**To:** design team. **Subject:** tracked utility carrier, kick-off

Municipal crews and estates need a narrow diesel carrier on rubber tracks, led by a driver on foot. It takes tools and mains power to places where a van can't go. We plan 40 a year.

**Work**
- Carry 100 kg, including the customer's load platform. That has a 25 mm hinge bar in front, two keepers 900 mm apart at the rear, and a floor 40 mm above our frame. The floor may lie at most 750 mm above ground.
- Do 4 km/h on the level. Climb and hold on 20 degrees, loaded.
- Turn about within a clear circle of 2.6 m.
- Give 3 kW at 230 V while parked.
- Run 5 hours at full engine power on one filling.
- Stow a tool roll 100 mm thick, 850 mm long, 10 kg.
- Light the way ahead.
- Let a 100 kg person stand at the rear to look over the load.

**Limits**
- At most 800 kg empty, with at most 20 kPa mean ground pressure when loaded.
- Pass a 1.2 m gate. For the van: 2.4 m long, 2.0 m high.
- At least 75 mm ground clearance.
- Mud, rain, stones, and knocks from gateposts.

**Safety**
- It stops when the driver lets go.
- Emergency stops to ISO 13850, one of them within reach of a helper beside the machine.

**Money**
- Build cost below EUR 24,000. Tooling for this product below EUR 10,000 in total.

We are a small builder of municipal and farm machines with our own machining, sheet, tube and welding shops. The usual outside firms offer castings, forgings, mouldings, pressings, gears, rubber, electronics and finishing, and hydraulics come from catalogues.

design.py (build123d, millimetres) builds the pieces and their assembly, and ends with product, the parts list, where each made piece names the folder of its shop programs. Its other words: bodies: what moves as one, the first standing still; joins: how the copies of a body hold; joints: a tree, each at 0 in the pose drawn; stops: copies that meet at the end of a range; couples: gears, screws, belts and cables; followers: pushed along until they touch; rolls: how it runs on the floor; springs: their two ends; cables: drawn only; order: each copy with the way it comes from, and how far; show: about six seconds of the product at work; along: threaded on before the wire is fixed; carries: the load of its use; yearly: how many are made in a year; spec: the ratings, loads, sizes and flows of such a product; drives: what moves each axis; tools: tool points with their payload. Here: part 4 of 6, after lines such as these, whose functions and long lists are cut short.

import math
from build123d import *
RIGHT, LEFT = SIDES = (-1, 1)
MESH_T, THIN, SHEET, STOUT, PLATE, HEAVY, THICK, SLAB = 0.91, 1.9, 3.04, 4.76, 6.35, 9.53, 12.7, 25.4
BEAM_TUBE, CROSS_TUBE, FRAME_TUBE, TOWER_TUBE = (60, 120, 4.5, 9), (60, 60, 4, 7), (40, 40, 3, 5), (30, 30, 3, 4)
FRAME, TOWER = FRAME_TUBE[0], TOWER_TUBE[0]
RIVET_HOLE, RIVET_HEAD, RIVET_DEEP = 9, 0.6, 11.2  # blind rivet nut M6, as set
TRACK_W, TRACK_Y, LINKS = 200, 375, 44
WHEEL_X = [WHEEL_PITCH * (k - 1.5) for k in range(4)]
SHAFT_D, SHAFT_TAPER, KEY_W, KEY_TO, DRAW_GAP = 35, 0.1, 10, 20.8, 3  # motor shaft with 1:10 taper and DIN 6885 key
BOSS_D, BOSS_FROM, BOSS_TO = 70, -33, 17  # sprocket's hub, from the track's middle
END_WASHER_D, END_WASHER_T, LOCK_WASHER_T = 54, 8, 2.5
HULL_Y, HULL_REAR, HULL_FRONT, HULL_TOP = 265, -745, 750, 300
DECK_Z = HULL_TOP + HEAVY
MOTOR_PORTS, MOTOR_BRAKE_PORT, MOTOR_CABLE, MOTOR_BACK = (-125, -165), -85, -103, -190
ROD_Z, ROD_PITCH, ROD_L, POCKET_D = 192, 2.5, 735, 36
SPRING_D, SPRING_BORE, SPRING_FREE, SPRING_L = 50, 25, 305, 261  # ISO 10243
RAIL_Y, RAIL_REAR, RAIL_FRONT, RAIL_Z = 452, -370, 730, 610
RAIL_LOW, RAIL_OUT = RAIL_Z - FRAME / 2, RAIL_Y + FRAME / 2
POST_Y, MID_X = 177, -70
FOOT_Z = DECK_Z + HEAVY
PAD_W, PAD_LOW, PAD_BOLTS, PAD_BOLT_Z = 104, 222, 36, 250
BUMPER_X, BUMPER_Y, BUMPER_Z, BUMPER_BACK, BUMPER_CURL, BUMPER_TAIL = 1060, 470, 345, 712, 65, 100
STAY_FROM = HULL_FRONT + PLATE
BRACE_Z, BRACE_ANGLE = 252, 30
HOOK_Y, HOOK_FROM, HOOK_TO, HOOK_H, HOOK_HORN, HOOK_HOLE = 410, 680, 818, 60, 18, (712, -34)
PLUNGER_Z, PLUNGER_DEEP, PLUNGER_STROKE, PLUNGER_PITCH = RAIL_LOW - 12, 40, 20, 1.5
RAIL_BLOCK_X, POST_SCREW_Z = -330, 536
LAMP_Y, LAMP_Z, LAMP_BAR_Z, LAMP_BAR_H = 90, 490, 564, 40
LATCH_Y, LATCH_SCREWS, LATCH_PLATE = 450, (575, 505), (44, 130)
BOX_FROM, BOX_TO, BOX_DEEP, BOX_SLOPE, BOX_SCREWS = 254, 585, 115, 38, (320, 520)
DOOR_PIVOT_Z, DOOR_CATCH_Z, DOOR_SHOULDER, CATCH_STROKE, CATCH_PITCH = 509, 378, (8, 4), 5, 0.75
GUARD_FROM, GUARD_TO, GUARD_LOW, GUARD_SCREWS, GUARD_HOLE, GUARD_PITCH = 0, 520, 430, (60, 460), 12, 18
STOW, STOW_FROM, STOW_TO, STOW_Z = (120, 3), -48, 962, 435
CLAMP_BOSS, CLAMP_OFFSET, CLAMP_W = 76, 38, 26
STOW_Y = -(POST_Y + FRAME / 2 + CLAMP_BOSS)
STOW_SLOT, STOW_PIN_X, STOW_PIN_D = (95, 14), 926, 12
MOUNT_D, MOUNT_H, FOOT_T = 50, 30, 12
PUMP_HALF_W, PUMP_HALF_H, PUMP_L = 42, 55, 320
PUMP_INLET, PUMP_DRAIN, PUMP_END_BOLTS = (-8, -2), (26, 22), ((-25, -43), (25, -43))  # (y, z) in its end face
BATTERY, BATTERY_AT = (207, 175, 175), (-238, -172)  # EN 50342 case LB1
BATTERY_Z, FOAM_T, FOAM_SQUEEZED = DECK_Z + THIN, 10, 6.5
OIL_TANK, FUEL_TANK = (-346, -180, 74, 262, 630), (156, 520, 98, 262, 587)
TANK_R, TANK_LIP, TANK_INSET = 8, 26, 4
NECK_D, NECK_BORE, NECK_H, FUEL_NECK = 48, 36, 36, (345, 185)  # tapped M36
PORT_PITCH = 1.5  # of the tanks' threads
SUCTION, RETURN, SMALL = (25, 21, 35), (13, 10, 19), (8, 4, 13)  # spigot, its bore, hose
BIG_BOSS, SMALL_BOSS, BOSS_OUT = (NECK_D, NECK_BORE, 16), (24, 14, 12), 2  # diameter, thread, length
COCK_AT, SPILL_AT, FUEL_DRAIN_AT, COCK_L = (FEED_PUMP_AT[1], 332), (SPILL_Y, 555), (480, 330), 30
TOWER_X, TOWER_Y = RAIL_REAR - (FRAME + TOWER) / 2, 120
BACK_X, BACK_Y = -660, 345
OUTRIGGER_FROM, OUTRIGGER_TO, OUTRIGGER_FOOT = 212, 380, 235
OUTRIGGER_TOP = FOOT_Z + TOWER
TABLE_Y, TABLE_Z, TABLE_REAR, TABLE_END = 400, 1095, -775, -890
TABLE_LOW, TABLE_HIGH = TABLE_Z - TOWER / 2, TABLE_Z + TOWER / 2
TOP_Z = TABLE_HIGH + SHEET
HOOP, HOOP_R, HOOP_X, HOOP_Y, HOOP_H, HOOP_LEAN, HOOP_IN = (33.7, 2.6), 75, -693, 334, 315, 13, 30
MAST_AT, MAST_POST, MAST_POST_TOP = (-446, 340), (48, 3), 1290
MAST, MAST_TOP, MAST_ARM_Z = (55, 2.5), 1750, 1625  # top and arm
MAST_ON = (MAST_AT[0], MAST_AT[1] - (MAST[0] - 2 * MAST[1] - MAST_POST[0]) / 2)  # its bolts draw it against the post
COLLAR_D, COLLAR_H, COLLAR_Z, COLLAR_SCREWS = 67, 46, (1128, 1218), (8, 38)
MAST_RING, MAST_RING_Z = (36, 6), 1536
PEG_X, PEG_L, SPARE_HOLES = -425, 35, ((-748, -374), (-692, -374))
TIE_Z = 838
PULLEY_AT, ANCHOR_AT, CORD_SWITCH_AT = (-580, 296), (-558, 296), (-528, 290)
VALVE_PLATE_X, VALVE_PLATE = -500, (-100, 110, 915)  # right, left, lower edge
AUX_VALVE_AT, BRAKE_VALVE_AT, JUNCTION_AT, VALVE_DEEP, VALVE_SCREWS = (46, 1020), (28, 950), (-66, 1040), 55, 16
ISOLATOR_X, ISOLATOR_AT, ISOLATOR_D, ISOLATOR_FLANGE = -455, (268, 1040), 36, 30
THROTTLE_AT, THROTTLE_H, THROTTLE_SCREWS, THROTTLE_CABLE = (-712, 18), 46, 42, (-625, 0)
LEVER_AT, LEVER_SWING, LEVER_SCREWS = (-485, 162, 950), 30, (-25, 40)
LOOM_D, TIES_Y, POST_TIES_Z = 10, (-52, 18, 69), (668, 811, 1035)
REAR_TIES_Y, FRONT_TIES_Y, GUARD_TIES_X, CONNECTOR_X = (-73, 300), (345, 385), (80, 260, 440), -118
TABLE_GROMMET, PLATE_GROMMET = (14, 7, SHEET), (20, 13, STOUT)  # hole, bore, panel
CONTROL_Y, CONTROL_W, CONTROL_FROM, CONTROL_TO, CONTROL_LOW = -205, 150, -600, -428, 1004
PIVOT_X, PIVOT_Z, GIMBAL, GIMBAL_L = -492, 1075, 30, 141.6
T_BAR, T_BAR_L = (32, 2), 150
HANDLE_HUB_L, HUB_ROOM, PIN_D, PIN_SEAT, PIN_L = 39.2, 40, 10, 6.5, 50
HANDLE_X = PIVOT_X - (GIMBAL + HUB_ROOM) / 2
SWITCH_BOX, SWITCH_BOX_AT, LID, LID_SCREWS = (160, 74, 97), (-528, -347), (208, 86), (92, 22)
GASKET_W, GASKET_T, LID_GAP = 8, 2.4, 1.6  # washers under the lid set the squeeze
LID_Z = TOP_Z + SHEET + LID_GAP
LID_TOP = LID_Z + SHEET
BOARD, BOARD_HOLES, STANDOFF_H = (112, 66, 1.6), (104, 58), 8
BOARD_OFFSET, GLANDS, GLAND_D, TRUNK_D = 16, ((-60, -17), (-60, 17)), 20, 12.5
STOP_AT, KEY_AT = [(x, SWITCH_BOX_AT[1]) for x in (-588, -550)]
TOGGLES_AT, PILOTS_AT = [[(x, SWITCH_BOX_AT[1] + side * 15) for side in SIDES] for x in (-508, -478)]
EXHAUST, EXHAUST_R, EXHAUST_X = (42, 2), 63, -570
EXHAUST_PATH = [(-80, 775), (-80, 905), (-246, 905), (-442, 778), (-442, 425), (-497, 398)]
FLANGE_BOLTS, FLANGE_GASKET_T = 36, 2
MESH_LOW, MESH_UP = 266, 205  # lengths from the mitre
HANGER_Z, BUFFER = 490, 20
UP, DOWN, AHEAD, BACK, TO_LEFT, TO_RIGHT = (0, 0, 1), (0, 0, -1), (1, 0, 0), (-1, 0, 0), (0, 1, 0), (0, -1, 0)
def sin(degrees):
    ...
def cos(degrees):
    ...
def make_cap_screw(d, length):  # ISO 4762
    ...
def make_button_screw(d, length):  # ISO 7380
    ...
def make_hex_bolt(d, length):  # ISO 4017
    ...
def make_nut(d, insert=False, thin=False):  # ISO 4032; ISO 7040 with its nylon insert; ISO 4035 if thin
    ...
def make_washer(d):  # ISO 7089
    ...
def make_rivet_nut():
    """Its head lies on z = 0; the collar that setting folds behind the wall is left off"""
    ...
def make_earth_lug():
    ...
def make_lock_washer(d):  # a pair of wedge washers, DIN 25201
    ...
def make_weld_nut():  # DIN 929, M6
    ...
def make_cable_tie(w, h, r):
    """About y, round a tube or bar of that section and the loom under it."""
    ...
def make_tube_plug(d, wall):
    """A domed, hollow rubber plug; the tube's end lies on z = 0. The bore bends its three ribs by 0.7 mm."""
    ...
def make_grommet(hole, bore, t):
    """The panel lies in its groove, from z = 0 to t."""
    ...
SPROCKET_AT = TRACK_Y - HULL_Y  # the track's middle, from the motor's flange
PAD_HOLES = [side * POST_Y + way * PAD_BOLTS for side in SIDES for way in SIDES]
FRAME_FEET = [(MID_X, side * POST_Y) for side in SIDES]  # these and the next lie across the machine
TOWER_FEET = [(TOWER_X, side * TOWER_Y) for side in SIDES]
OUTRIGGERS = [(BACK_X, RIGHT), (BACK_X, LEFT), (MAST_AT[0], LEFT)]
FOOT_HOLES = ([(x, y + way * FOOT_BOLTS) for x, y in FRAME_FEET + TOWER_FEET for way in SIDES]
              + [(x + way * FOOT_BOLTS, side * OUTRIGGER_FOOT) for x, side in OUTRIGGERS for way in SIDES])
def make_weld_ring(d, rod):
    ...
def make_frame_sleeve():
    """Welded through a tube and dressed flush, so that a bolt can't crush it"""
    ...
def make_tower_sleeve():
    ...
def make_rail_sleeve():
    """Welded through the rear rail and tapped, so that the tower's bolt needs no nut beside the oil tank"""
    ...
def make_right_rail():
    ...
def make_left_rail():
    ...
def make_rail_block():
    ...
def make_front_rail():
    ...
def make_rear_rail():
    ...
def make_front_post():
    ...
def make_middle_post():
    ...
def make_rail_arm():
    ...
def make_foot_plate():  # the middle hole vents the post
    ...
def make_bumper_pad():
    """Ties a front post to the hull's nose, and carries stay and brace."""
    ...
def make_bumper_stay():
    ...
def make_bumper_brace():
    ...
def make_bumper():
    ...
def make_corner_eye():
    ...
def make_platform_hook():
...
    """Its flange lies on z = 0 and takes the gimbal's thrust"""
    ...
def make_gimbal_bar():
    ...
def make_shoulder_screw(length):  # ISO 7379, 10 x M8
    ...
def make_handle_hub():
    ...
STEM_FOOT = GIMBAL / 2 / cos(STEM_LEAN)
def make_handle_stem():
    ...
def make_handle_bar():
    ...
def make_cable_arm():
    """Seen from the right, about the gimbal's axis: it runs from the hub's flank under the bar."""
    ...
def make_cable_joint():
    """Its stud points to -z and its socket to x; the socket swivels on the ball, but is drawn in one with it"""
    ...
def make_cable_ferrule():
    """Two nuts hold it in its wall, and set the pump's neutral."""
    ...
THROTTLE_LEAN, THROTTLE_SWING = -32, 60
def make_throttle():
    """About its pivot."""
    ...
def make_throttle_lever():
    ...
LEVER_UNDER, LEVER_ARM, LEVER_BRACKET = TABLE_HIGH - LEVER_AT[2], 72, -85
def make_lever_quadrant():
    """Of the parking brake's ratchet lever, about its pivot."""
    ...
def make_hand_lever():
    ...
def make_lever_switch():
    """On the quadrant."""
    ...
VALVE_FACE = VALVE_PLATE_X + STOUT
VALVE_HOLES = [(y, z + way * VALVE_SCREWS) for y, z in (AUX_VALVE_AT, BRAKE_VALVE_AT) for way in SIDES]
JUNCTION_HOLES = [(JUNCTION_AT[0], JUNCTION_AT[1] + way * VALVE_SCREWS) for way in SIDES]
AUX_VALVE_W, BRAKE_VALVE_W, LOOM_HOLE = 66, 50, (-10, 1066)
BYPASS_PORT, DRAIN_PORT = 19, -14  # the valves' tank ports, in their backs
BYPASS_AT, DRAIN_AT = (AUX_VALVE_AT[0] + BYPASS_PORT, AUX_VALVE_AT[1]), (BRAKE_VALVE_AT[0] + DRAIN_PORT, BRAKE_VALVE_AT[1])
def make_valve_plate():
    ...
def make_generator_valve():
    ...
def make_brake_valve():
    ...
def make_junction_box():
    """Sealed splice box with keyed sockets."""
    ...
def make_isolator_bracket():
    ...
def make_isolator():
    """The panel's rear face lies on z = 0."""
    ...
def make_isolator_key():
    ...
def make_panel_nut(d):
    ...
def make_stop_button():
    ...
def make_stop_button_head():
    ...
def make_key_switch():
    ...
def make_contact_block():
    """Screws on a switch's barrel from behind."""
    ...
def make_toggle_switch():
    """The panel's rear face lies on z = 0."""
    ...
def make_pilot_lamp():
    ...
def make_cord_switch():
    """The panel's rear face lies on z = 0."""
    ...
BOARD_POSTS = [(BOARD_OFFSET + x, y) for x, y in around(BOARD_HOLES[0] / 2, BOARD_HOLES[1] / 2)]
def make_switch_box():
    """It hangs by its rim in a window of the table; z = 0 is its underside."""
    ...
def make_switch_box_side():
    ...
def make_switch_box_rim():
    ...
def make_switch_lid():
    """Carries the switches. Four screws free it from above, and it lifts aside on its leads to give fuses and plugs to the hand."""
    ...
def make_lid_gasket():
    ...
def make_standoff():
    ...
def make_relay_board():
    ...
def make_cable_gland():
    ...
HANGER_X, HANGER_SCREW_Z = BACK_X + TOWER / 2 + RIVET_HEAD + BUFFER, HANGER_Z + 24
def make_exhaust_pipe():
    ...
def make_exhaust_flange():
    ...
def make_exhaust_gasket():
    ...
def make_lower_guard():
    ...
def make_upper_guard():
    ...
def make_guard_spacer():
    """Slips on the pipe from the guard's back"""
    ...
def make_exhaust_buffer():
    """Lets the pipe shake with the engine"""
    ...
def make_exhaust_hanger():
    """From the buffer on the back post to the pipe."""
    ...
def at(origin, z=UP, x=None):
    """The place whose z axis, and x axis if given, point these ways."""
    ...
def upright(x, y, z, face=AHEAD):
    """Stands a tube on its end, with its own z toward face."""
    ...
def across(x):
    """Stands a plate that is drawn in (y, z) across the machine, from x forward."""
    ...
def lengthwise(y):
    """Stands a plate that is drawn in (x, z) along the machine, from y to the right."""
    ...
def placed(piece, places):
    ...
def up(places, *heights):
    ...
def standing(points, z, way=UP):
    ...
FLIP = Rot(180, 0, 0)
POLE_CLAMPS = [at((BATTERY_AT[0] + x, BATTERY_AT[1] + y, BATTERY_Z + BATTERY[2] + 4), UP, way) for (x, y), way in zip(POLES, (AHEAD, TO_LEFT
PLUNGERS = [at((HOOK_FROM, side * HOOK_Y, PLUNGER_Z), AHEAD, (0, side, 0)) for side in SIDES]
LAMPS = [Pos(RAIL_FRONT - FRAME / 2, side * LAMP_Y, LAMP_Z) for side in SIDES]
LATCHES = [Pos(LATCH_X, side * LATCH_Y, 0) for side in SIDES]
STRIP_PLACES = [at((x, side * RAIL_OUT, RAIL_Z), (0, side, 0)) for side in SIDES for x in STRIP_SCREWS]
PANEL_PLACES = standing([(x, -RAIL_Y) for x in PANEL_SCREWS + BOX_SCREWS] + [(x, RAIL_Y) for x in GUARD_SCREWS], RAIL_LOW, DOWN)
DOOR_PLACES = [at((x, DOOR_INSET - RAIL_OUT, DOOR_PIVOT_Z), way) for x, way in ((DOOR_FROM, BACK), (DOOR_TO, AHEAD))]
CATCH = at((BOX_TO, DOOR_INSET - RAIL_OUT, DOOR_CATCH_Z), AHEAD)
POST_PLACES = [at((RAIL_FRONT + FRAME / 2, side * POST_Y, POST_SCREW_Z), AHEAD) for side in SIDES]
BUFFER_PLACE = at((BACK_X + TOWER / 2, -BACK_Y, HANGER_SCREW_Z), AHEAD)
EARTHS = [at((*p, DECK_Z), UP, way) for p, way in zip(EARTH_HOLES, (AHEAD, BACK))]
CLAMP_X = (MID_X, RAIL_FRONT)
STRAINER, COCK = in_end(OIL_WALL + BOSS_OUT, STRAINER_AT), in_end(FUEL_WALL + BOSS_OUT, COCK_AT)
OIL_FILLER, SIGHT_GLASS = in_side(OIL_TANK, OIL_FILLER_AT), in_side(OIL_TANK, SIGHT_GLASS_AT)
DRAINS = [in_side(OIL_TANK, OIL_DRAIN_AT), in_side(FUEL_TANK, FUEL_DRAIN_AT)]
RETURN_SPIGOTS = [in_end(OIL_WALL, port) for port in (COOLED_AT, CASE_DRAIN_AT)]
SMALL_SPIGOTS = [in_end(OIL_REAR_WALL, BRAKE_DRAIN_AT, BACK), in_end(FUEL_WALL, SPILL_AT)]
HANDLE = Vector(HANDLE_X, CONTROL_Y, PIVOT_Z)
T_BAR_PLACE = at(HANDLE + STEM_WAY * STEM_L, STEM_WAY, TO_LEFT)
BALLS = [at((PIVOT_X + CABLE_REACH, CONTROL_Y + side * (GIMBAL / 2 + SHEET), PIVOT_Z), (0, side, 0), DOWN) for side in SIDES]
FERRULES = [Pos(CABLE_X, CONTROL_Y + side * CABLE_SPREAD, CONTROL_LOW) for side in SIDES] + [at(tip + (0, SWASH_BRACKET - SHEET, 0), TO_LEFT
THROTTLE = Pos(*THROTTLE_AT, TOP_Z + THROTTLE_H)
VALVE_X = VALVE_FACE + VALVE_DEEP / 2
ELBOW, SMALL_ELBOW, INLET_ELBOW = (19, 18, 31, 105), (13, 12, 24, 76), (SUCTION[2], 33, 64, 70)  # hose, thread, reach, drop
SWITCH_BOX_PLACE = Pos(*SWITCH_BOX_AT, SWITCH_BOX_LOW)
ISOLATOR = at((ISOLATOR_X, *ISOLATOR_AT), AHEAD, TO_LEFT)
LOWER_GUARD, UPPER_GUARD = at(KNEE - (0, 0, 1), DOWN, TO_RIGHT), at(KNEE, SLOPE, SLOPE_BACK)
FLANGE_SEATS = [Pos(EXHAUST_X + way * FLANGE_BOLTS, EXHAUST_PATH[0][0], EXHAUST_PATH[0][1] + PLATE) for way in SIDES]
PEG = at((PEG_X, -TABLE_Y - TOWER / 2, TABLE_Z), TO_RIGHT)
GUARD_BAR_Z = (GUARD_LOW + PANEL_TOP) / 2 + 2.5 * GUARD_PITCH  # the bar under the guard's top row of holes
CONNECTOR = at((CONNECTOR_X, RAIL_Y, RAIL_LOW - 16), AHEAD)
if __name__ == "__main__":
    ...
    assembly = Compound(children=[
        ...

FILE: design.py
        Pos(*BATTERY_AT, BATTERY_Z) * make_battery_strap(),  # Battery strap-1
        Pos(*BATTERY_AT, BATTERY_Z + BATTERY[2] + FOAM_SQUEEZED - FOAM_T) * make_battery_pad(),  # Battery pad-1
        POLE_CLAMPS[0] * make_pole_clamp(),  # Plus clamp-1
        POLE_CLAMPS[0] * make_main_fuse(),  # Main fuse-1
        POLE_CLAMPS[1] * make_pole_clamp(),  # Minus clamp-1
        *placed(make_earth_lug(), EARTHS),  # Earth lug
        *placed(make_hex_bolt(8, 12), up(EARTHS, 2)),  # Earth bolt
        # tanks
        Pos(0, 0, DECK_Z) * make_oil_tank_floor(),  # Oil tank floor-1
        Pos(0, 0, 0) * make_oil_tank_shell(),  # Oil tank shell-1
        lengthwise(OIL_INSIDE[0]) * make_oil_tank_side(),  # Oil tank side-1
        lengthwise(OIL_TANK[3]) * make_oil_tank_port_side(),  # Oil tank port side-1
        across(OIL_REAR_WALL) * make_oil_tank_end(),  # Oil tank end-1
        across(OIL_UPPER_WALL - SHEET) * make_oil_tank_baffle(),  # Oil tank baffle-1
        Pos(0, 0, OIL_LID_Z) * make_oil_tank_lid(),  # Oil tank lid-1
        *placed(make_tank_boss(), up([STRAINER, OIL_FILLER, SIGHT_GLASS], -BIG_BOSS[2])),  # Tank boss
        *placed(make_drain_boss(), up([*DRAINS, COCK], -SMALL_BOSS[2])),  # Drain boss
        *placed(make_drain_plug(), DRAINS),  # Drain plug
        STRAINER * make_strainer(),  # Strainer-1
        SIGHT_GLASS * make_sight_glass(),  # Sight glass-1
        OIL_FILLER * make_oil_filler(),  # Oil filler-1
        OIL_FILLER * at((FILLER_RISE, 0, FILLER_REACH), AHEAD) * make_oil_plug(),  # Oil plug-1
        Pos(0, 0, DECK_Z) * make_fuel_tank_floor(),  # Fuel tank floor-1
        Pos(0, 0, 0) * make_fuel_tank_shell(),  # Fuel tank shell-1
        lengthwise(FUEL_TANK[3]) * make_fuel_tank_side(),  # Fuel tank side-1
        across(FUEL_TANK[0] + TANK_INSET) * make_fuel_tank_end(),  # Fuel tank end-1
        across(FUEL_WALL - SHEET) * make_fuel_tank_port_end(),  # Fuel tank port end-1
        COCK * make_fuel_cock(),  # Fuel cock-1
        *placed(make_return_spigot(), RETURN_SPIGOTS),  # Return spigot
        *placed(make_small_spigot(), SMALL_SPIGOTS),  # Small spigot
        STRAINER * make_hose_cuff(*SUCTION),  # Suction cuff-1
        *placed(make_hose_cuff(*RETURN), RETURN_SPIGOTS),  # Return cuff
        *placed(make_hose_cuff(*SMALL), SMALL_SPIGOTS + up([COCK], COCK_L)),  # Small cuff
        Pos(*FUEL_NECK, FUEL_TANK[4]) * make_filler_neck(),  # Filler neck-1
        Pos(*FUEL_NECK, FUEL_TANK[4] + NECK_H) * make_filler_cap(),  # Filler cap-1
        Pos(*FUEL_NECK, FUEL_TANK[4] + NECK_H) * make_filler_knob(),  # Filler knob-1
        # load frame
        Pos(RAIL_REAR, -RAIL_Y, RAIL_Z) * make_right_rail(),  # Right rail-1
        Pos(RAIL_REAR, RAIL_Y, RAIL_Z) * make_left_rail(),  # Left rail-1
        at((RAIL_FRONT, -RAIL_Y, RAIL_Z), UP, TO_LEFT) * make_front_rail(),  # Front rail-1
        at((RAIL_REAR, -RAIL_Y, RAIL_Z), UP, TO_LEFT) * make_rear_rail(),  # Rear rail-1
        *placed(make_front_post(), [upright(RAIL_FRONT, side * POST_Y, DECK_Z) for side in SIDES]),  # Front post
        *placed(make_middle_post(), [upright(MID_X, side * POST_Y, FOOT_Z, (-side, 0, 0)) for side in SIDES]),  # Middle post
        *placed(make_rail_arm(), [at((MID_X, side * POST_Y, RAIL_Z), (side, 0, 0), (0, side, 0)) for side in SIDES]),  # Rail arm
        *placed(make_foot_plate(), [at((x, y, DECK_Z), UP, TO_LEFT) for x, y in FRAME_FEET + TOWER_FEET] + [Pos(x, side * OUTRIGGER_FOOT, DECK_Z) for x, side in OUTRIGGERS]),  # Foot plate
        *placed(make_frame_sleeve(), [at((x, side * POST_Y - FRAME / 2, STOW_Z), UP, TO_LEFT) for x in CLAMP_X for side in SIDES]),  # Frame sleeve
        *placed(make_rail_sleeve(), [at((RAIL_REAR - FRAME / 2, y, RAIL_Z), AHEAD) for _, y in TOWER_FEET]),  # Rail sleeve
        Pos(RAIL_BLOCK_X, RAIL_Y, RAIL_Z + FRAME / 2) * make_rail_block(),  # Rail block-1
        *placed(make_cap_screw(8, 20), standing(FOOT_HOLES, FOOT_Z)),  # Foot bolt
        *placed(make_bumper_pad(), [Pos(0, side * POST_Y, 0) * across(HULL_FRONT) for side in SIDES]),  # Bumper pad
        *placed(make_cap_screw(10, 25), [at((STAY_FROM, y, PAD_BOLT_Z), AHEAD) for y in PAD_HOLES]),  # Pad bolt
        *placed(make_bumper_stay(), [at((STAY_FROM, side * POST_Y, BUMPER_Z), TO_RIGHT, AHEAD) for side in SIDES]),  # Bumper stay
        *placed(make_bumper_brace(), [at((STAY_FROM, side * POST_Y, BRACE_Z), TO_RIGHT, (cos(BRACE_ANGLE), 0, sin(BRACE_ANGLE))) for side in SIDES]),  # Bumper brace
        Pos(0, 0, BUMPER_Z) * make_bumper(),  # Bumper-1
        *placed(make_corner_eye(), [at((BUMPER_X, side * BUMPER_Y, BUMPER_Z), (0, 0, side), AHEAD) for side in SIDES]),  # Corner eye
        *placed(make_platform_hook(), [Pos(0, 0, RAIL_LOW) * lengthwise(side * HOOK_Y + SLAB / 2) for side in SIDES]),  # Platform hook
        *placed(make_plunger_body(), PLUNGERS),  # Plunger body
        *placed(make_plunger(), PLUNGERS),  # Plunger
        *placed(make_plunger_grip(), PLUNGERS),  # Plunger grip
        Pos(0, 0, LAMP_BAR_Z) * across(RAIL_FRONT - FRAME / 2 - PLATE) * make_lamp_bar(),  # Lamp bar-1
        *placed(make_work_lamp(), LAMPS),  # Work lamp
        *placed(make_lamp_reflector(), LAMPS),  # Lamp reflector
        *placed(make_lamp_lens(), LAMPS),  # Lamp lens
        *placed(make_cap_screw(8, 16), [p * at((-PLATE, 0, LAMP_BOLT_H), BACK) for p in LAMPS]),  # Lamp bolt
        *placed(make_latch_plate(), [p * across(0) for p in LATCHES]),  # Latch plate
        *placed(make_hook_latch(), LATCHES),  # Hook latch
        *placed(make_latch_lever(), LATCHES),  # Latch lever
        *placed(make_button_screw(6, 12), [p * at((STOUT, 0, z), AHEAD) for p in LATCHES for z in LATCH_SCREWS]),  # Latch screw
        *placed(make_rivet_nut(), STRIP_PLACES + PANEL_PLACES + DOOR_PLACES + POST_PLACES + [BUFFER_PLACE]),  # Rivet nut
        *placed(make_rail_strip(), [Pos(0, 0, RAIL_Z) * lengthwise(side * (RAIL_OUT + RIVET_HEAD + SHEET / 2) + SHEET / 2) for side in SIDES]),  # Rail strip
        *placed(make_washer(6), up(STRIP_PLACES, RIVET_HEAD + SHEET)),  # Strip washer
        *placed(make_button_screw(6, 16), up(STRIP_PLACES, RIVET_HEAD + SHEET + 1.6)),  # Strip screw
        Pos(0, -RAIL_OUT, 0) * make_side_panel(),  # Side panel-1
        Pos(0, -RAIL_OUT, 0) * make_box_shell(),  # Box shell-1
        *placed(make_box_end(), [Pos(0, -RAIL_OUT, 0) * across(x) for x in (BOX_FROM, BOX_TO - SHEET)]),  # Box end
        Pos(0, -RAIL_OUT, 0) * make_box_door(),  # Box door-1
        *placed(make_door_screw(), up(DOOR_PLACES, RIVET_HEAD)),  # Door screw
        CATCH * make_catch_body(),  # Catch body-1
        CATCH * make_catch_pin(),  # Catch pin-1
        *placed(make_button_screw(6, 12), up(POST_PLACES, RIVET_HEAD)),  # Post screw
        Pos(0, RAIL_OUT, 0) * make_bay_guard(),  # Bay guard-1
        *placed(make_button_screw(6, 16), up(PANEL_PLACES, RIVET_HEAD + SHEET)),  # Panel screw
        Pos(STOW_FROM, STOW_Y, STOW_Z) * make_stowage_tube(),  # Stowage tube-1
        Pos(0, STOW_Y, STOW_Z) * across(STOW_FROM - SHEET) * make_stowage_floor(),  # Stowage floor-1
        *placed(make_pipe_clamp(), [Pos(x, STOW_Y, STOW_Z) for x in CLAMP_X]),  # Pipe clamp
        *placed(make_cap_screw(8, 50), [at((x, FRAME / 2 - POST_Y, STOW_Z), TO_LEFT) for x in CLAMP_X]),  # Clamp bolt
        Pos(STOW_PIN_X, STOW_Y, STOW_Z) * make_retaining_pin(),  # Retaining pin-1
        Pos(STOW_PIN_X, STOW_Y + STOW[0] / 2 + 6, STOW_Z) * make_linch_pin(),  # Linch pin-1
        # tower
        *placed(make_tower_post(), [upright(x, y, FOOT_Z) for x, y in TOWER_FEET]),  # Tower post
        *placed(make_tower_sleeve(), [Pos(x - TOWER / 2, y, RAIL_Z) for x, y in TOWER_FEET]),  # Tower sleeve
        *placed(make_hex_bolt(8, 50), [at((TOWER_X - TOWER / 2, y, RAIL_Z), BACK) for _, y in TOWER_FEET]),  # Rail bolt
        *placed(make_outrigger(), [at((x, side * OUTRIGGER_FROM, FOOT_Z + TOWER / 2), UP, (0, side, 0)) for x, side in OUTRIGGERS]),  # Outrigger
        *placed(make_back_post(), [upright(BACK_X, side * BACK_Y, OUTRIGGER_TOP, BACK) for side in SIDES]),  # Back post
        at((TOWER_X, -TABLE_Y, TABLE_Z), UP, TO_LEFT) * make_table_front(),  # Table front-1
        *placed(make_table_side(), [at((TABLE_END, side * TABLE_Y, TABLE_Z), (0, 0, -side), AHEAD) for side in SIDES]),  # Table side
        *placed(make_table_rail(), [at((x, TOWER / 2 - TABLE_Y, TABLE_Z), UP, TO_LEFT) for x in (BACK_X, TABLE_REAR)]),  # Table rail
        *placed(make_table_grip(), [at((TABLE_END, side * TABLE_Y, TABLE_Z), BACK) for side in SIDES]),  # Table grip
        Pos(0, 0, TABLE_HIGH) * make_table_top(),  # Table top-1
        Pos(HOOP_X, 0, TABLE_HIGH + SHEET / 2) * Rot(0, HOOP_LEAN, 0) * make_hoop(),  # Hoop-1
        *placed(make_hoop_foot(), [Pos(0, side * HOOP_Y, TABLE_LOW) for side in SIDES]),  # Hoop foot
        *placed(make_cable_tie(TOWER, TOWER, TOWER_TUBE[3]), [Pos(TOWER_X, y, TABLE_Z) for y in TIES_Y]),  # Cable tie
        *placed(make_cable_tie(TOWER, TOWER, TOWER_TUBE[3]), [at((TOWER_X, TOWER_Y, z), TO_LEFT, AHEAD) for z in POST_TIES_Z]),  # Post tie
        *placed(make_cable_tie(FRAME, FRAME, FRAME_TUBE[3]), [Pos(RAIL_REAR, y, RAIL_Z) for y in REAR_TIES_Y] + [at((RAIL_FRONT, y, RAIL_Z), AHEAD, UP) for y in FRONT_TIES_Y]),  # Rail tie
        *placed(make_cable_tie(GUARD_PITCH - GUARD_HOLE + 0.4, SHEET + 0.2, 0.2), [at((x, RAIL_OUT - SHEET / 2, GUARD_BAR_Z), TO_LEFT, UP) for x in GUARD_TIES_X]),  # Guard tie
        CONNECTOR * make_loom_connector(),  # Loom connector-1
        PEG * Pos(0, 0, PEG_L) * make_cap_screw(6, PEG_L),  # Table peg-1
        *placed(make_weld_nut(), standing(SWITCH_BOX_PLACES, TABLE_HIGH, DOWN) + [PEG]),  # Weld nut
        upright(*MAST_AT, OUTRIGGER_TOP, BACK) * make_mast_post(),  # Mast post-1
        at((TOWER_X - TOWER, TOWER_Y - TOWER / 2, TIE_Z), UP, TO_LEFT) * make_mast_tie(),  # Mast tie-1
        upright(*MAST_ON, TOP_Z, BACK) * make_mast(),  # Mast-1
        *placed(make_mast_collar(), [Pos(*MAST_ON, z) for z in COLLAR_Z]),  # Mast collar
        *placed(make_hex_bolt(8, 12), [at((MAST_AT[0], MAST_AT[1] - MAST_POST[0] / 2 - 12, z + COLLAR_H / 2), TO_RIGHT) for z in COLLAR_Z]),  # Mast bolt
        *placed(make_button_screw(4, 5), [at(Vector(*MAST_ON, COLLAR_Z[1] + z) + COLLAR_WAY * COLLAR_D / 2, COLLAR_WAY) for z in COLLAR_SCREWS]),  # Collar screw
        at((MAST_ON[0] + (MAST[0] + MAST_RING[1]) / 2, MAST_ON[1], MAST_RING_Z), AHEAD) * make_weld_ring(*MAST_RING),  # Mast ring-1
        Pos(*MAST_ON, MAST_ARM_Z) * make_mast_arm(),  # Mast arm-1
        Pos(*MAST_ON, MAST_TOP) * make_tube_plug(*MAST),  # Mast plug-1
        Pos(*PULLEY_AT, MAST_ARM_Z) * make_cord_pulley(),  # Cord pulley-1
        Pos(*ANCHOR_AT, TOP_Z) * make_cord_spring(),  # Cord spring-1
        Pos(*CORD_SWITCH_AT, TABLE_HIGH) * make_cord_switch(),  # Cord switch-1
        # controls
        Pos(0, CONTROL_Y, 0) * make_control_box(),  # Control box-1
        Pos(0, CONTROL_Y, 0) * across(CONTROL_TO - SHEET) * make_control_box_front(),  # Control box front-1
        *placed(make_gate_half(), [Pos(0, CONTROL_Y, GATE_Z + SHEET) * FLIP, Pos(0, CONTROL_Y, GATE_Z)]),  # Gate half
        *placed(make_button_screw(6, 20), standing(CONTROL_HOLES, GATE_Z + SHEET)),  # Control screw
        at((PIVOT_X, CONTROL_Y, PIVOT_Z), UP, TO_RIGHT) * make_gimbal_bar(),  # Gimbal bar-1
        *placed(make_pivot_bush(), [at((PIVOT_X, CONTROL_Y + side * (CONTROL_W / 2 - SHEET), PIVOT_Z), (0, -side, 0)) for side in SIDES]),  # Pivot bush
        *placed(make_shoulder_screw(12), [at((PIVOT_X, CONTROL_Y + side * (GIMBAL_L / 2 - PIN_SEAT + 12), PIVOT_Z), (0, side, 0)) for side in SIDES]),  # Trunnion screw
        at((HANDLE_X - HUB_ROOM / 2, CONTROL_Y, PIVOT_Z), BACK) * make_shoulder_screw(PIN_L),  # Steering pin-1
        Pos(HANDLE) * make_handle_hub(),  # Handle hub-1
        at(HANDLE + STEM_WAY * STEM_FOOT, TO_LEFT, STEM_WAY) * make_handle_stem(),  # Handle stem-1
        T_BAR_PLACE * make_handle_bar(),  # Handle bar-1
        *placed(make_tube_plug(*T_BAR), [T_BAR_PLACE * at((side * T_BAR_L / 2, 0, 0), (side, 0, 0)) for side in SIDES]),  # Handle plug
        *placed(make_cable_arm(), [Pos(PIVOT_X, 0, PIVOT_Z) * lengthwise(CONTROL_Y + side * (GIMBAL + SHEET) / 2 + SHEET / 2) for side in SIDES]),  # Cable arm
        *placed(make_cable_joint(), BALLS),  # Cable joint
        *placed(make_nut(5, True), [p * FLIP for p in up(BALLS, -SHEET)]),  # Joint nut
        *placed(make_cable_ferrule(), FERRULES),  # Cable ferrule
        *placed(make_nut(8, thin=True), up(FERRULES, SHEET, -4)),  # Ferrule nut
        THROTTLE * make_throttle(),  # Throttle-1
        THROTTLE * Rot(0, THROTTLE_LEAN, 0) * make_throttle_lever(),  # Throttle lever-1
        *placed(make_button_screw(6, 16), standing(THROTTLE_HOLES, TOP_Z + 4) + standing([*ISOLATOR_HOLES, *SPARE_HOLES], TOP_Z)),  # Table screw
        *placed(make_nut(6, True), standing([*CONTROL_HOLES, *THROTTLE_HOLES, ANCHOR_AT], TABLE_HIGH, DOWN) + standing(ISOLATOR_HOLES, TABLE_HIGH - SHEET, DOWN) + standing(SPARE_HOLES, TABLE_HIGH, DOWN)),  # Table nut
        *placed(make_button_screw(6, 10), standing(LEVER_HOLES, TOP_Z)),  # Lever screw
        Pos(*THROTTLE_CABLE, TABLE_HIGH) * make_grommet(*TABLE_GROMMET),  # Table grommet-1
        Pos(LEVER_AT) * make_lever_quadrant(),  # Lever quadrant-1
        Pos(LEVER_AT) * make_hand_lever(),  # Hand lever-1
        Pos(LEVER_AT) * make_lever_switch(),  # Lever switch-1
        across(VALVE_PLATE_X) * make_valve_plate(),  # Valve plate-1
        at((VALVE_PLATE_X, *LOOM_HOLE), AHEAD) * make_grommet(*PLATE_GROMMET),  # Plate grommet-1
        Pos(VALVE_FACE, *AUX_VALVE_AT) * make_generator_valve(),  # Generator valve-1
        *placed(make_hose_elbow(*ELBOW), [at((VALVE_X, AUX_VALVE_AT[0] + side * AUX_VALVE_W / 2, AUX_VALVE_AT[1]), UP, (side, 0, 0)) for side in SIDES]),  # Hose elbow
        Pos(VALVE_FACE, *BRAKE_VALVE_AT) * make_brake_valve(),  # Brake valve-1
        Pos(VALVE_X, BRAKE_VALVE_AT[0] + BRAKE_VALVE_W / 2, BRAKE_VALVE_AT[1]) * make_hose_elbow(*SMALL_ELBOW),  # Brake elbow-1

        at((VALVE_FACE, *BYPASS_AT), BACK) * make_hose_end(19, 18),  # Bypass hose end-1
        at((VALVE_FACE, *DRAIN_AT), BACK) * make_hose_end(13, 12),  # Drain hose end-1
        Pos(VALVE_PLATE_X, *JUNCTION_AT) * make_junction_box(),  # Junction box-1
        *placed(make_cap_screw(6, 16), [at((VALVE_PLATE_X, *p), BACK) for p in VALVE_HOLES] + [at((VALVE_FACE, *p), AHEAD) for p in JUNCTION_HOLES]),  # Valve screw
        # electrics
        Pos(0, 0, 0) * make_isolator_bracket(),  # Isolator bracket-1
        ISOLATOR * make_isolator(),  # Isolator-1
        ISOLATOR * FLIP * make_panel_nut(ISOLATOR_D),  # Isolator nut-1
        ISOLATOR * make_isolator_key(),  # Isolator key-1
        Pos(*STOP_AT, LID_TOP) * make_stop_button(),  # Stop button-1
        Pos(*STOP_AT, LID_TOP) * make_stop_button_head(),  # Stop button head-1
        Pos(*KEY_AT, LID_TOP) * make_key_switch(),  # Key switch-1
        *placed(make_contact_block(), standing((STOP_AT, KEY_AT), LID_Z)),  # Contact block
        *placed(make_toggle_switch(), standing(TOGGLES_AT, LID_Z)),  # Toggle switch
        *placed(make_pilot_lamp(), standing(PILOTS_AT, LID_TOP)),  # Pilot lamp
        *placed(make_panel_nut(12), standing(TOGGLES_AT, LID_TOP) + standing([CORD_SWITCH_AT], TOP_Z) + standing(PILOTS_AT, LID_Z, DOWN)),  # Switch nut
        SWITCH_BOX_PLACE * make_switch_box(),  # Switch box-1
        *placed(make_switch_box_side(), [SWITCH_BOX_PLACE * lengthwise(side * (SWITCH_BOX[1] - THIN) / 2 + THIN / 2) for side in SIDES]),  # Switch box side
        Pos(*SWITCH_BOX_AT, TOP_Z) * make_switch_box_rim(),  # Switch box rim-1
        Pos(*SWITCH_BOX_AT, LID_Z) * make_switch_lid(),  # Switch lid-1
        Pos(*SWITCH_BOX_AT, LID_Z - GASKET_T) * make_lid_gasket(),  # Lid gasket-1
        *placed(make_washer(6), standing(SWITCH_BOX_PLACES, LID_Z - LID_GAP)),  # Lid washer
        *placed(make_button_screw(6, 20), standing(SWITCH_BOX_PLACES, LID_TOP)),  # Lid screw
        *placed(make_standoff(), [SWITCH_BOX_PLACE * p for p in standing(BOARD_POSTS, 0)]),  # Standoff
        SWITCH_BOX_PLACE * Pos(BOARD_OFFSET, 0, STANDOFF_H) * make_relay_board(),  # Relay board-1
        *placed(make_button_screw(3, 6), [SWITCH_BOX_PLACE * p for p in standing(BOARD_POSTS, STANDOFF_H + BOARD[2])]),  # Board screw
        *placed(make_cable_gland(), [SWITCH_BOX_PLACE * p for p in standing(GLANDS, 0)]),  # Cable gland
        *placed(make_panel_nut(GLAND_D), [SWITCH_BOX_PLACE * p for p in standing(GLANDS, THIN)]),  # Gland nut
        # exhaust
        Pos(EXHAUST_X, 0, 0) * make_exhaust_pipe(),  # Exhaust pipe-1
        Pos(EXHAUST_X, *EXHAUST_PATH[0]) * make_exhaust_flange(),  # Exhaust flange-1
        Pos(EXHAUST_X, *EXHAUST_PATH[0]) * FLIP * make_exhaust_gasket(),  # Exhaust gasket-1
        *placed(make_lock_washer(8), FLANGE_SEATS),  # Exhaust washer
        *placed(make_cap_screw(8, 25), up(FLANGE_SEATS, LOCK_WASHER_T)),  # Exhaust bolt
        *placed(make_guard_spacer(), up([LOWER_GUARD], 60, MESH_LOW - 8) + up([UPPER_GUARD], 60, MESH_UP - 8)),  # Guard spacer
        LOWER_GUARD * make_lower_guard(),  # Lower guard-1
        UPPER_GUARD * make_upper_guard(),  # Upper guard-1
        BUFFER_PLACE * Pos(0, 0, RIVET_HEAD) * make_exhaust_buffer(),  # Exhaust buffer-1
        Pos(HANGER_X, -BACK_Y, HANGER_Z) * make_exhaust_hanger(),  # Exhaust hanger-1
        at((HANGER_X + SHEET, -BACK_Y, HANGER_SCREW_Z), AHEAD) * make_cap_screw(6, 8),  # Hanger screw-1
    ])


# ---------------------------------------------------------------- the product
BLACK, GREY, ZINC = "#2b2d30 paint", "#45494d paint", "zinc steel"
MILD, ALLOY = "mild steel S235", "aluminium 5052-H32"


def made(material, finish, names):
    return {name: {"folder": name.lower().replace(" ", "_"), "material": material, "finish": finish} for name in names.split(", ")}


def standard(size, names, finish=ZINC):
    return {name: {"bought": size, "finish": finish} for name in names.split(", ")}


def unit(title, material, finish, grams, *threads):
    return {"bought": title, "material": material, "finish": finish, "grams": grams, "threads": list(threads)}


def thread(male, d, start, way, length, pitch=None):
    coarse = {3: 0.5, 6: 1, 8: 1.25, 10: 1.5, 12: 1.75, 16: 2, 20: 2.5}
    return {"male": male, "d": d, "pitch": pitch or coarse[d], "from": list(start), "to": list(Vector(start) + Vector(way) * length)}


def tapped(d, starts, way, depth, pitch=None):
    return [thread(False, d, start, way, depth, pitch) for start in starts]


def stud(d, start, way, length, pitch=None):
    return thread(True, d, start, way, length, pitch)


ORIGIN = (0, 0, 0)
ENGINE_NAME = "air-cooled diesel engine 517 cm3, 7.35 kW at 3600 rpm, with 12 V starter, alternator, stop solenoid and 30 A loom fuse"
PUMP_NAME = ("tandem swash-plate pump 2 x 7 cm3, 140 bar, spring centred at 3 N m, with 2 cm3 charge pump, 4 cm3 gear pump for 210 bar, "
             "bypass screws for towing and neutral switch 1 NO + 1 NC")
MOTOR_NAME = "orbital hydraulic wheel motor 250 cm3, 140 bar, shaft 35 with 1:10 taper, with spring-applied brake and cable-worked parking brake"
LAMP_NAME, LATCH_NAME, PLUNGER_NAME = "halogen work lamp 12 V 55 W", "adjustable toggle latch 3 kN", "spring bolt with long pin 10 x 95, 20 mm stroke, M16 x 1.5 body, L handle and rest position"
THROTTLE_NAME, LEVER_NAME = "throttle control lever with friction brake", "ratchet parking brake lever for two cables, with changeover switch 12 V 6 A"
CAP_NAME, ISOLATOR_NAME = "vented fuel screw cap M36 x 1.5 with nbr gasket", "battery isolator 12 V 250 A with key"
STOP_NAME, FUSE_NAME = "latching emergency stop button to ISO 13850, 22 mm, IP67, with tall red head", "pole clamp terminal 18 mm with 250 A fuse and hood"
FILLER_NAME, CATCH_NAME = "oil filler elbow M36 x 1.5 with breather screw cap", "mini index plunger for sheet, M8 x 0.75, pin 4, 5 mm stroke"

pieces = {
    **made(MILD, BLACK, "Track beam, Axle sleeve, Idler guide, Cross member, Hull side, Motor plate, Front plate, Rear plate, Deck, Step bar, Step side, Step tread, Belly plate, "
                        "Wheel hub, Wheel dish, Battery tray, Battery strap, Right rail, Left rail, Front rail, Rear rail, Front post, Middle post, Rail arm, Foot plate, Bumper pad, Bumper stay, "
                        "Bumper brace, Bumper, Corner eye, Platform hook, Lamp bar, Latch plate, Rail strip, Box shell, Box end, Box door, Bay guard, Stowage tube, Stowage floor, "
                        "Tower post, Outrigger, Back post, Table front, Table side, Table rail, Table grip, Table top, Hoop, Mast post, Mast tie, Mast, Mast collar, Mast arm, "
                        "Control box, Control box front, Gate half, Handle hub, Handle stem, Handle bar, Cable arm, Valve plate, Isolator bracket, "
                        "Exhaust pipe, Exhaust flange, Guard spacer, Lower guard, Upper guard, Exhaust hanger, Screw lug, Spring plate, Frame sleeve, Tower sleeve, Hoop foot, "
                        "Clamp bar, Pump bracket, Rail sleeve, Rail block, Switch box rim"),
    **made(MILD, GREY, "Side panel"),
    **made(MILD, "#f0c000 paint", "Switch lid"),  # the stop button's yellow ground
    **made(MILD, "#a9ad98 paint", "Switch box, Switch box side"),
    **made(MILD, ZINC, "Slider, Rod guide, Gimbal bar"),
    **made("free-cutting steel 11SMnPb30", ZINC, "Bearing spacer, Slider bush, Spring seat, Wheel washer, Axle washer"),
    **made("free-cutting steel 11SMnPb30", BLACK, "Hub cap"),
    **made("alloy steel 42CrMo4", ZINC, "Stub axle, Sprocket washer"),
    **made("ductile iron", "#38342f paint", "Sprocket, Idler"),
    **made("aluminium 6061-T6", "aluminium", "Bell housing, Filler neck, Tank boss, Drain boss, Return spigot, Small spigot"),
    **made(ALLOY, "aluminium", "Type plate, Oil tank floor, Oil tank shell, Oil tank side, Oil tank port side, Oil tank end, Oil tank baffle"),
    **made(ALLOY, GREY, "Oil tank lid"),
    **made(ALLOY, "#77797a paint", "Fuel tank floor, Fuel tank shell, Fuel tank side, Fuel tank end, Fuel tank port end"),
    **made("FR4", "green", "Relay board"),
    **standard("ISO4017 M8x12", "Mast bolt, Earth bolt"),
    **standard("ISO4017 M10x16", "Belly bolt, Pump mount bolt"),
    **standard("ISO4017 M8x16", "Deck bolt"),
    **standard("ISO4017 M8x40", "Small clamp bolt"),
    **standard("ISO4017 M8x50", "Oil clamp bolt, Rail bolt"),
    **standard("ISO4017 M10x20", "Mount bolt, Bracket bolt"),
    **standard("ISO4017 M12x35", "Sprocket bolt"),
    **standard("ISO4762 M6x8", "Hanger screw"),
    **standard("ISO4762 M6x16", "Valve screw"),
    **standard("ISO4762 M8x16", "Lamp bolt"),
    **standard("ISO4762 M8x20", "Foot bolt"),
    **standard("ISO4762 M8x25", "Bell bolt, Exhaust bolt, Spring plate bolt"),
    **standard("ISO4762 M8x50", "Clamp bolt"),
    **standard(f"ISO4762 M6x{PEG_L}", "Table peg", "blackened steel"),
    **standard("ISO4762 M10x25", "Pad bolt", "blackened steel"),
    **standard("ISO4762 M10x30", "Pump bolt"),
    **standard("ISO4762 M12x30", "Motor bolt", "blackened steel"),
    **standard("ISO7380 M3x6", "Board screw"),
    **standard("ISO7380 M4x5", "Collar screw"),
    **standard("ISO7380 M4x8", "Type plate screw"),
    **standard("ISO7380 M6x10", "Lever screw"),
    **standard("ISO7380 M6x12", "Latch screw, Post screw"),
    **standard("ISO7380 M6x16", "Panel screw, Table screw, Strip screw"),
    **standard("ISO7380 M6x20", "Control screw, Lid screw"),
    **standard("ISO7089 M6", "Strip washer, Lid washer"),
    **standard("ISO7089 M10", "Bracket washer"),
    **standard("ISO7040 M5", "Joint nut"),
    **standard("ISO7040 M6", "Table nut"),
    **standard("ISO4035 M8", "Ferrule nut"),
    **standard("ISO7040 M10", "Mount nut"),
    **standard("ISO7040 M16", "Wheel nut"),
    **standard("ISO7040 M20", "Axle nut, Adjusting nut"),
    **standard("ISO4032 M20", "Tension nut"),
    **standard("ISO4035 M20", "Jam nut"),
    **standard(f"ROD M20x{ROD_L}", "Tension rod"),
    **standard("STANDOFF M3x8", "Standoff"),
    **standard("BEARING 6205", "Bearing inner ring, Bearing outer ring", "steel"),
    "Circlip": unit("bore circlip DIN 472 52 x 2, groove 55 x 2.15", "spring steel", "blackened steel", 8.8) | {"flexible": True},
    "Rivet nut": unit("steel rivet nut M6 with reduced head for walls to 3 mm, as set", "steel", ZINC, 3.4, *tapped(6, [(0, 0, 6.5 - RIVET_DEEP)], DOWN, 6.5)),
    "Earth lug": unit("bare ring terminal 16 mm2, M8", "copper", ZINC, 5),
    "Lock washer": unit("wedge lock washer pair M12, 13 x 19.5 x 2.5", "steel", ZINC, 3),
    "Exhaust washer": unit("wedge lock washer pair M8, 8.7 x 13.5 x 2.5, good to 500 C", "stainless steel 304", "stainless steel", 1.5),
    "Exhaust gasket": unit("exhaust flange gasket 38 mm, holes 72 apart, 2 mm steel with graphite facing", "steel", "blackened steel", 35),
    "Weld nut": unit("weld nut DIN 929 M6", MILD, ZINC, 3, *tapped(6, [ORIGIN], UP, 5)),
    "Door screw": unit("shoulder screw DIN 923 M6 x 12, shoulder 8 x 4", "steel", ZINC, 7, stud(6, ORIGIN, DOWN, 12)),
    "Catch body": unit(CATCH_NAME, "steel", ZINC, 4, stud(8, ORIGIN, DOWN, SHEET, CATCH_PITCH)),
    "Catch pin": unit(CATCH_NAME, "steel", ZINC, 8),
    "Grease nipple": unit("grease nipple DIN 71412 A, M6, short", "steel", ZINC, 3, stud(6, ORIGIN, DOWN, 4)),
    "Recoil spring": unit(f"die spring ISO 10243 {SPRING_D} x {SPRING_BORE}, free length {SPRING_FREE}, extra heavy, 127 N/mm, 76 mm travel", "spring steel", "#c9a81e paint", 2400),
    "Pivot bush": unit("flanged plastic plain bush 10 x 12 x 4, flange 18", "POM", "#8e9290 plastic", 0.4),
    "Oil clamp": unit("twin hose clamp DIN 3015-3 size 3, 19 and 19, with cover plate", "PP", "#2f6b45 plastic", 75),
    "Brake clamp": unit("twin hose clamp DIN 3015-3 size 2, 10 and 6, with cover plate", "PP", "#2f6b45 plastic", 50),
    "Fuel clamp": unit("twin hose clamp DIN 3015-3 size 2, 13 and 13, with cover plate", "PP", "#2f6b45 plastic", 48),
    "Oil grommet": unit("nbr grommet for a 28 mm hole, 28 x 19, 10 mm panel", "rubber NBR", "black rubber", 7),
    "Fuel grommet": unit("nbr grommet for a 20 mm hole, 20 x 13, 10 mm panel", "rubber NBR", "black rubber", 4),
    "Rear trim": unit("nbr edge channel for 10 mm plate, 820 mm", "rubber NBR", "black rubber", 50),
    "Front trim": unit("nbr edge channel for 10 mm plate, 700 mm", "rubber NBR", "black rubber", 43),
    "Hose sleeve": unit("wrap-round abrasion sleeve 40 mm", "cloth", "black rubber", 10),
    "Lid gasket": unit("self-adhesive cellular epdm strip 8 x 2.4", "foam", "black rubber", 1.5),
    "Loom connector": unit("sealed round connector, 7 poles, 15 A, mated", "aluminium", "aluminium", 40),
    "Table grommet": unit("rubber grommet for a 14 mm hole, 14 x 7, 3 mm panel", "rubber", "black rubber", 1.4),
    "Plate grommet": unit("rubber grommet for a 20 mm hole, 20 x 13, 5 mm panel", "rubber", "black rubber", 2.8),
    "Lip seal": unit("rotary shaft seal 35 x 52 x 7, type AS, nbr", "rubber NBR", "black rubber", 17.9),
    "Track": unit(f"rubber track {TRACK_W} x 72 x {LINKS} with steel cords and links", "rubber", "#2a2927 rubber", 45000),
    "Wheel motor": unit(MOTOR_NAME, "cast iron", BLACK, 19500, *tapped(18, [(-44, 0, z) for z in MOTOR_PORTS], AHEAD, 16, 1.5), *tapped(10, [(-44, 0, MOTOR_BRAKE_PORT)], AHEAD, 12, 1)),
    "Motor shaft": unit(MOTOR_NAME, "steel", "steel", 1200, *tapped(12, [(0, 0, SPROCKET_AT + BOSS_TO - DRAW_GAP)], DOWN, 30)),
    "Motor hose end": unit("hose fitting DN12, straight, M18 x 1.5", "steel", ZINC, 110, stud(18, ORIGIN, DOWN, 10, 1.5)),
    "Brake hose end": unit("hose fitting DN5, straight, M10 x 1", "steel", ZINC, 40, stud(10, ORIGIN, DOWN, 10, 1)),
    "Bypass hose end": unit("hose fitting DN12, straight, M18 x 1.5", "steel", ZINC, 110, stud(18, ORIGIN, DOWN, 10, 1.5)),
    "Drain hose end": unit("hose fitting DN8, straight, M12 x 1.5", "steel", ZINC, 60, stud(12, ORIGIN, DOWN, 10, 1.5)),
    "Inlet elbow": unit("hose fitting DN25, adjustable elbow, M33 x 2", "steel", ZINC, 620, stud(33, ORIGIN, TO_RIGHT, 10, 2)),
    **{f"{name} cuff": unit(f"end of nbr hose {size[0]} x {size[2]} with worm-drive clip", "rubber NBR", "black rubber", size[2]) for name, size in (("Suction", SUCTION), ("Return", RETURN), ("Small", SMALL))},
    "Exhaust buffer": unit("silicone buffer mount 20 x 20 M6, stud 18 mm and tapped hole", "silicone", "black rubber", 20, stud(6, ORIGIN, DOWN, 18), *tapped(6, [(0, 0, BUFFER)], DOWN, 6)),
    "Hose elbow": unit("hose fitting DN12, elbow, M18 x 1.5", "steel", ZINC, 260, stud(18, ORIGIN, TO_RIGHT, 10, 1.5)),
    "Brake elbow": unit("hose fitting DN5, elbow, M12 x 1.5", "steel", ZINC, 100, stud(12, ORIGIN, TO_RIGHT, 10, 1.5)),
    "Rubber mount": unit("rubber buffer mount 50 x 30 M10, stud 28 mm and tapped hole", "rubber", "black rubber", 152, stud(10, ORIGIN, DOWN, 28), *tapped(10, [(0, 0, MOUNT_H)], DOWN, 9)),
    "Engine": unit(ENGINE_NAME, "aluminium", "#303134 paint", 48800, *tapped(8, [(0, y, z) for y, z in BELL_HOLES], BACK, 18)),
    "Engine cowl": unit(ENGINE_NAME, "steel", "#8a6a22 paint", 4000),
    "Engine silencer": unit(ENGINE_NAME, "steel", BLACK, 4500, *tapped(8, [(OUTLET[0] + way * FLANGE_BOLTS, *OUTLET[1:]) for way in SIDES], DOWN, 16)),
    "Crankshaft": unit(ENGINE_NAME, "steel", "steel", 650),
    "Jaw coupling": unit("jaw coupling size 24, bores 25 and 22 with keyways", "steel", "steel", 900),
    "Tandem pump": unit(PUMP_NAME, "cast iron", "#8d9094 paint", 17000, *tapped(33, [(PUMP_L, *PUMP_INLET)], BACK, 16, 2), *tapped(10, [(PUMP_L, *p) for p in PUMP_END_BOLTS], BACK, 14)),
    "Pump shaft": unit(PUMP_NAME, "steel", "steel", 430),
    "Swash lever": unit(PUMP_NAME, "steel", ZINC, 70),
    "Generator": unit("hydraulic generator 230 V 4 kVA with breaker, residual current device and sockets", "steel", "#7f8388 paint", 55000),
    "Oil filter": unit("spin-on return filter 10 micron, 40 l/min, with bypass valve, on its bracket", "steel", "#c9cbcc paint", 1600),
    "Oil cooler": unit("oil cooler 2 kW with fan 12 V 30 W", "aluminium", BLACK, 2600),
    "Generator valve": unit("3/2 solenoid valve 12 V 20 W with suppressor diode, 40 l/min, to tank at rest, relieved at 210 bar", "steel", "#4b4d4c paint", 1500,
                            *tapped(6, [(0, 0, way * VALVE_SCREWS) for way in SIDES], AHEAD, 12), *tapped(18, [(0, BYPASS_PORT, 0)], AHEAD, 12, 1.5),
                            *[thread(False, 18, (VALVE_DEEP / 2, side * AUX_VALVE_W / 2, 0), (0, -side, 0), 12, 1.5) for side in SIDES]),
    "Brake valve": unit("3/2 solenoid valve 12 V 16 W with suppressor diode, vented at rest", "steel", "#4b4d4c paint", 1100,
                        *tapped(6, [(0, 0, way * VALVE_SCREWS) for way in SIDES], AHEAD, 12), *tapped(12, [(VALVE_DEEP / 2, BRAKE_VALVE_W / 2, 0)], TO_RIGHT, 12, 1.5),
                        *tapped(12, [(0, DRAIN_PORT, 0)], AHEAD, 12, 1.5)),
    "Battery": unit("lead-acid starter battery 12 V 44 Ah, LB1", "PP", "black plastic", 11400),
    "Minus clamp": unit("pole clamp terminal 18 mm for 25 mm2 cable", "brass", "brass", 65),
    "Plus clamp": unit(FUSE_NAME, "brass", "brass", 65),
    "Main fuse": unit(FUSE_NAME, "PA6", "#b8202c plastic", 60),
    "Battery pad": unit("self-adhesive cellular rubber strip 30 x 10", "foam", "black rubber", 8),
    "Oil filler": unit(FILLER_NAME, "aluminium", "aluminium", 120, stud(NECK_BORE, ORIGIN, DOWN, 14, PORT_PITCH)),
    "Oil plug": unit(FILLER_NAME, "PA6", "black plastic", 25),
    "Strainer": unit("screw-in suction strainer 150 micron, 30 l/min, M36 x 1.5, 25 mm hose tail, with nbr seal", "stainless steel 304", "stainless steel", 420, stud(NECK_BORE, ORIGIN, DOWN, 14, PORT_PITCH)),
    "Sight glass": unit("oil sight glass M36 x 1.5 with nbr seal", "aluminium", "aluminium", 50, stud(NECK_BORE, ORIGIN, DOWN, 12, PORT_PITCH)),
    "Drain plug": unit("screw plug DIN 910 M14 x 1.5 with sealing ring", "steel", ZINC, 28, stud(SMALL_BOSS[1], ORIGIN, DOWN, 11, PORT_PITCH)),
    "Fuel cock": unit("fuel cock M14 x 1.5 with 8 mm hose tail and sealing ring", "brass", "brass", 105, stud(SMALL_BOSS[1], ORIGIN, DOWN, 10, PORT_PITCH)),
    "Feed pump": unit("diesel feed pump 12 V 12 W, 0.3 bar, with 10 micron filter and water trap, on its bracket", "aluminium", BLACK, 950),
    "Filler cap": unit(CAP_NAME, "PA6", "black plastic", 50, stud(NECK_BORE, ORIGIN, DOWN, 14, PORT_PITCH)),
    "Filler knob": unit(CAP_NAME, "PA6", "#b8202c plastic", 20),
    "Plunger body": unit(PLUNGER_NAME, "steel", "blackened steel", 40, stud(16, ORIGIN, UP, PLUNGER_DEEP, PLUNGER_PITCH)),
    "Plunger": unit(PLUNGER_NAME, "steel", ZINC, 90),
    "Plunger grip": unit(PLUNGER_NAME, "PVC", "#2465b0 plastic", 10),
    "Work lamp": unit(LAMP_NAME, "PA6-GF30", "black plastic", 520, *tapped(8, [(0, 0, LAMP_BOLT_H)], AHEAD, 13)),
    "Lamp reflector": unit(LAMP_NAME, "aluminium", "aluminium", 40),
    "Lamp lens": unit(LAMP_NAME, "glass", "clear", 110),
    "Hook latch": unit(LATCH_NAME, "steel", ZINC, 260, *tapped(6, [(0, 0, z) for z in LATCH_SCREWS], BACK, 8.5)),
    "Latch lever": unit(LATCH_NAME, "PVC", "#b8202c plastic", 40),
    "Pipe clamp": unit("pipe clamp 120 mm with offset M8 foot", "steel", ZINC, 460, *tapped(8, [(0, CLAMP_BOSS, 0)], TO_RIGHT, 14)),
    "Retaining pin": unit("clevis pin 12 x 135 with ring and chain", "steel", ZINC, 160),
    "Linch pin": unit("linch pin 4 mm with spring ring and chain", "spring steel", ZINC, 30) | {"flexible": True},
    "Lashing ring": unit("weldable round ring 12 x 84", MILD, "#4a3a30 paint", 268),
    "Mast ring": unit("weldable round ring 6 x 30", MILD, ZINC, 25),
    **{name: unit(f"cable tie 4.8 x {length}", "PA6", f"{colour} plastic", length / 160) | {"flexible": True}
       for name, length, colour in (("Cable tie", 200, "white"), ("Post tie", 200, "black"), ("Rail tie", 250, "black"), ("Guard tie", 120, "black"))},
    "Mast plug": unit("ribbed rubber tube plug 55 mm", "rubber", "black rubber", 12),
    "Handle plug": unit("ribbed rubber tube plug 32 mm", "rubber", "black rubber", 5),
    "Cord pulley": unit("cord block 54 mm with M8 stud", "steel", ZINC, 140, stud(8, ORIGIN, UP, 10)),
    "Cord spring": unit("trip cord tensioner 24 x 160 with M6 stud", "stainless steel 304", "stainless steel", 150, stud(6, ORIGIN, DOWN, 12)),
    "Cord switch": unit("latching pull cord stop switch to ISO 13850 with reset knob, 12 V 6 A, 1 NC, IP67", "PA6", "black plastic", 70, stud(12, ORIGIN, UP, 12, 1)),
    "Trunnion screw": unit("shoulder screw ISO 7379 10 x 12, M8", "steel", "blackened steel", 22, stud(8, (0, 0, -12), DOWN, 13)),
    "Steering pin": unit("shoulder screw ISO 7379 10 x 50, M8", "steel", "blackened steel", 45, stud(8, (0, 0, -PIN_L), DOWN, 13)),
    "Cable ferrule": unit("push-pull cable end with M8 adjusting thread", "steel", ZINC, 18, stud(8, (0, 0, -14), UP, 28)),
    "Cable joint": unit("angle joint DIN 71802 C8, M5", "steel", ZINC, 15, stud(5, ORIGIN, DOWN, 10.2, 0.8)),
    "Throttle": unit(THROTTLE_NAME, "zinc", "#4a4b4e paint", 420),
    "Throttle lever": unit(THROTTLE_NAME, "steel", ZINC, 80),
    "Lever quadrant": unit(LEVER_NAME, "steel", BLACK, 1100, *tapped(6, [(x, 32, LEVER_UNDER) for x in LEVER_SCREWS], DOWN, 9)),
    "Hand lever": unit(LEVER_NAME, "steel", "black plastic", 650),
    "Lever switch": unit(LEVER_NAME, "PA6", "black plastic", 30),
    "Junction box": unit("sealed junction box 12 V 20 A with keyed sockets", "PA6", "black plastic", 120, *tapped(6, [(0, 0, way * VALVE_SCREWS) for way in SIDES], BACK, 12)),
    "Isolator": unit(ISOLATOR_NAME, "PA6-GF30", "black plastic", 150, stud(ISOLATOR_D, (0, 0, SHEET), DOWN, 15, 1.5)),
    "Isolator key": unit(ISOLATOR_NAME, "PA6-GF30", "#b8202c plastic", 25),
    "Isolator nut": unit("panel nut M36 x 1.5", "brass", ZINC, 12, *tapped(ISOLATOR_D, [ORIGIN], UP, 4, 1.5)),
    "Switch nut": unit("panel nut M12 x 1", "brass", ZINC, 3, *tapped(12, [ORIGIN], UP, 4, 1)),
    "Gland nut": unit("lock nut M20 x 1.5", "PA6", "black plastic", 1, *tapped(GLAND_D, [ORIGIN], UP, 4, 1.5)),
    "Cable gland": unit("cable gland M20 x 1.5, 7 to 13 mm, IP68", "PA6", "#8e9290 plastic", 11, stud(GLAND_D, ORIGIN, UP, 9, 1.5)),
    "Stop button": unit(STOP_NAME, "PA6", "black plastic", 14, stud(22, ORIGIN, DOWN, 14, 1)),
    "Stop button head": unit(STOP_NAME, "PA6", "#d8352a plastic", 12),
    "Key switch": unit("ignition key switch 22 mm, IP67, off, run and start", "zinc", "chrome", 60, stud(22, ORIGIN, DOWN, 14, 1)),
    "Contact block": unit("contact block for 22 mm switches, 2 poles, 12 V 6 A", "PA6", "black plastic", 30, *tapped(22, [ORIGIN], DOWN, 12, 1)),
    "Toggle switch": unit("toggle switch 12 mm, IP67, 12 V 10 A", "PA6", "chrome", 22, stud(12, ORIGIN, UP, 11, 1)),
    "Pilot lamp": unit("pilot lamp 12 mm, IP67, 12 V 2 W", "PC", "#c9cbcc plastic", 6, stud(12, ORIGIN, DOWN, 14, 1)),
}


def copies(name, *numbers):
    return [f"{name}-{k}" for k in numbers]


def first(count, name):
    return copies(name, *range(1, count + 1))


def ones(names):
    return [f"{name}-1" for name in names.split(", ")]


def pair(name, k):
    """The two copies that belong to the k-th wheel, post or side."""
    return copies(name, 2 * k - 1, 2 * k)


def each(k, names):
    return [f"{name}-{k}" for name in names.split(", ")]


HANDS = ((1, RIGHT, "right"), (2, LEFT, "left"))
ROAD_WHEELS = [(k + 1, RIGHT if k < 4 else LEFT, WHEEL_X[k % 4]) for k in range(8)]

bodies = {"chassis": ["Deck-1"]}
for k, _, _ in ROAD_WHEELS:
    bodies[f"road wheel {k}"] = each(k, "Wheel hub, Circlip, Lip seal, Hub cap") + pair("Wheel dish", k) + pair("Bearing outer ring", k)
for k, _, hand in HANDS:
    bodies[f"{hand} sprocket"] = each(k, "Motor shaft, Sprocket, Sprocket washer, Lock washer, Sprocket bolt")
    bodies[f"{hand} slider"] = ([f"Slider-{k}"] + pair("Slider bush", k) + each(8 + k, "Stub axle, Axle washer, Axle nut, Bearing spacer, Wheel washer, Wheel nut")
                                + pair("Bearing inner ring", 8 + k) + [f"Spring seat-{k}"])
    bodies[f"{hand} tension rod"] = each(k, "Tension rod, Rod guide, Tension nut, Jam nut") + [f"Tension nut-{2 + k}"]
    bodies[f"{hand} adjusting nut"] = [f"Adjusting nut-{k}"]
    bodies[f"{hand} plunger"] = each(k, "Plunger, Plunger grip")
    bodies[f"{hand} idler"] = [f"Idler-{k}"] + each(8 + k, "Circlip, Lip seal, Hub cap") + pair("Bearing outer ring", 8 + k)
    bodies[f"{hand} swash lever"] = [f"Swash lever-{k}"]
bodies["crankshaft"] = ones("Crankshaft, Jaw coupling, Pump shaft")
bodies["gimbal"] = ones("Gimbal bar, Steering pin") + first(2, "Trunnion screw")
bodies["T-handle"] = ones("Handle hub, Handle stem, Handle bar") + [copy for k in (1, 2) for copy in each(k, "Handle plug, Cable arm, Cable joint, Joint nut")]
bodies["throttle lever"] = ["Throttle lever-1"]
bodies["hand lever"] = ["Hand lever-1"]
bodies["door"] = ["Box door-1"] + copies("Rivet nut", 14, 15) + first(2, "Door screw")
bodies["door catch"] = ["Catch pin-1"]
bodies["retaining pin"] = ones("Retaining pin, Linch pin")


def joined(how, one, others):
    return [[one, other, how] for other in others]


# Steel is MAG welded with 3 to 5 mm fillets and coated afterwards; the mast post is welded from under the table, and the tanks are TIG welded all round.
# Every screw that has no lock nut or lock washer is set with medium-strength thread locker, but those of the switch lid.
joins = [
    *joined("weld", "Deck-1", first(2, "Hull side") + first(2, "Motor plate") + ones("Front plate, Rear plate")),
    *joined("weld", "Step bar-1", ["Rear plate-1"] + first(2, "Step side")), *joined("weld", "Step bar-2", first(2, "Step side")),
    *joined("weld", "Step tread-1", first(2, "Step bar") + first(2, "Step side")),
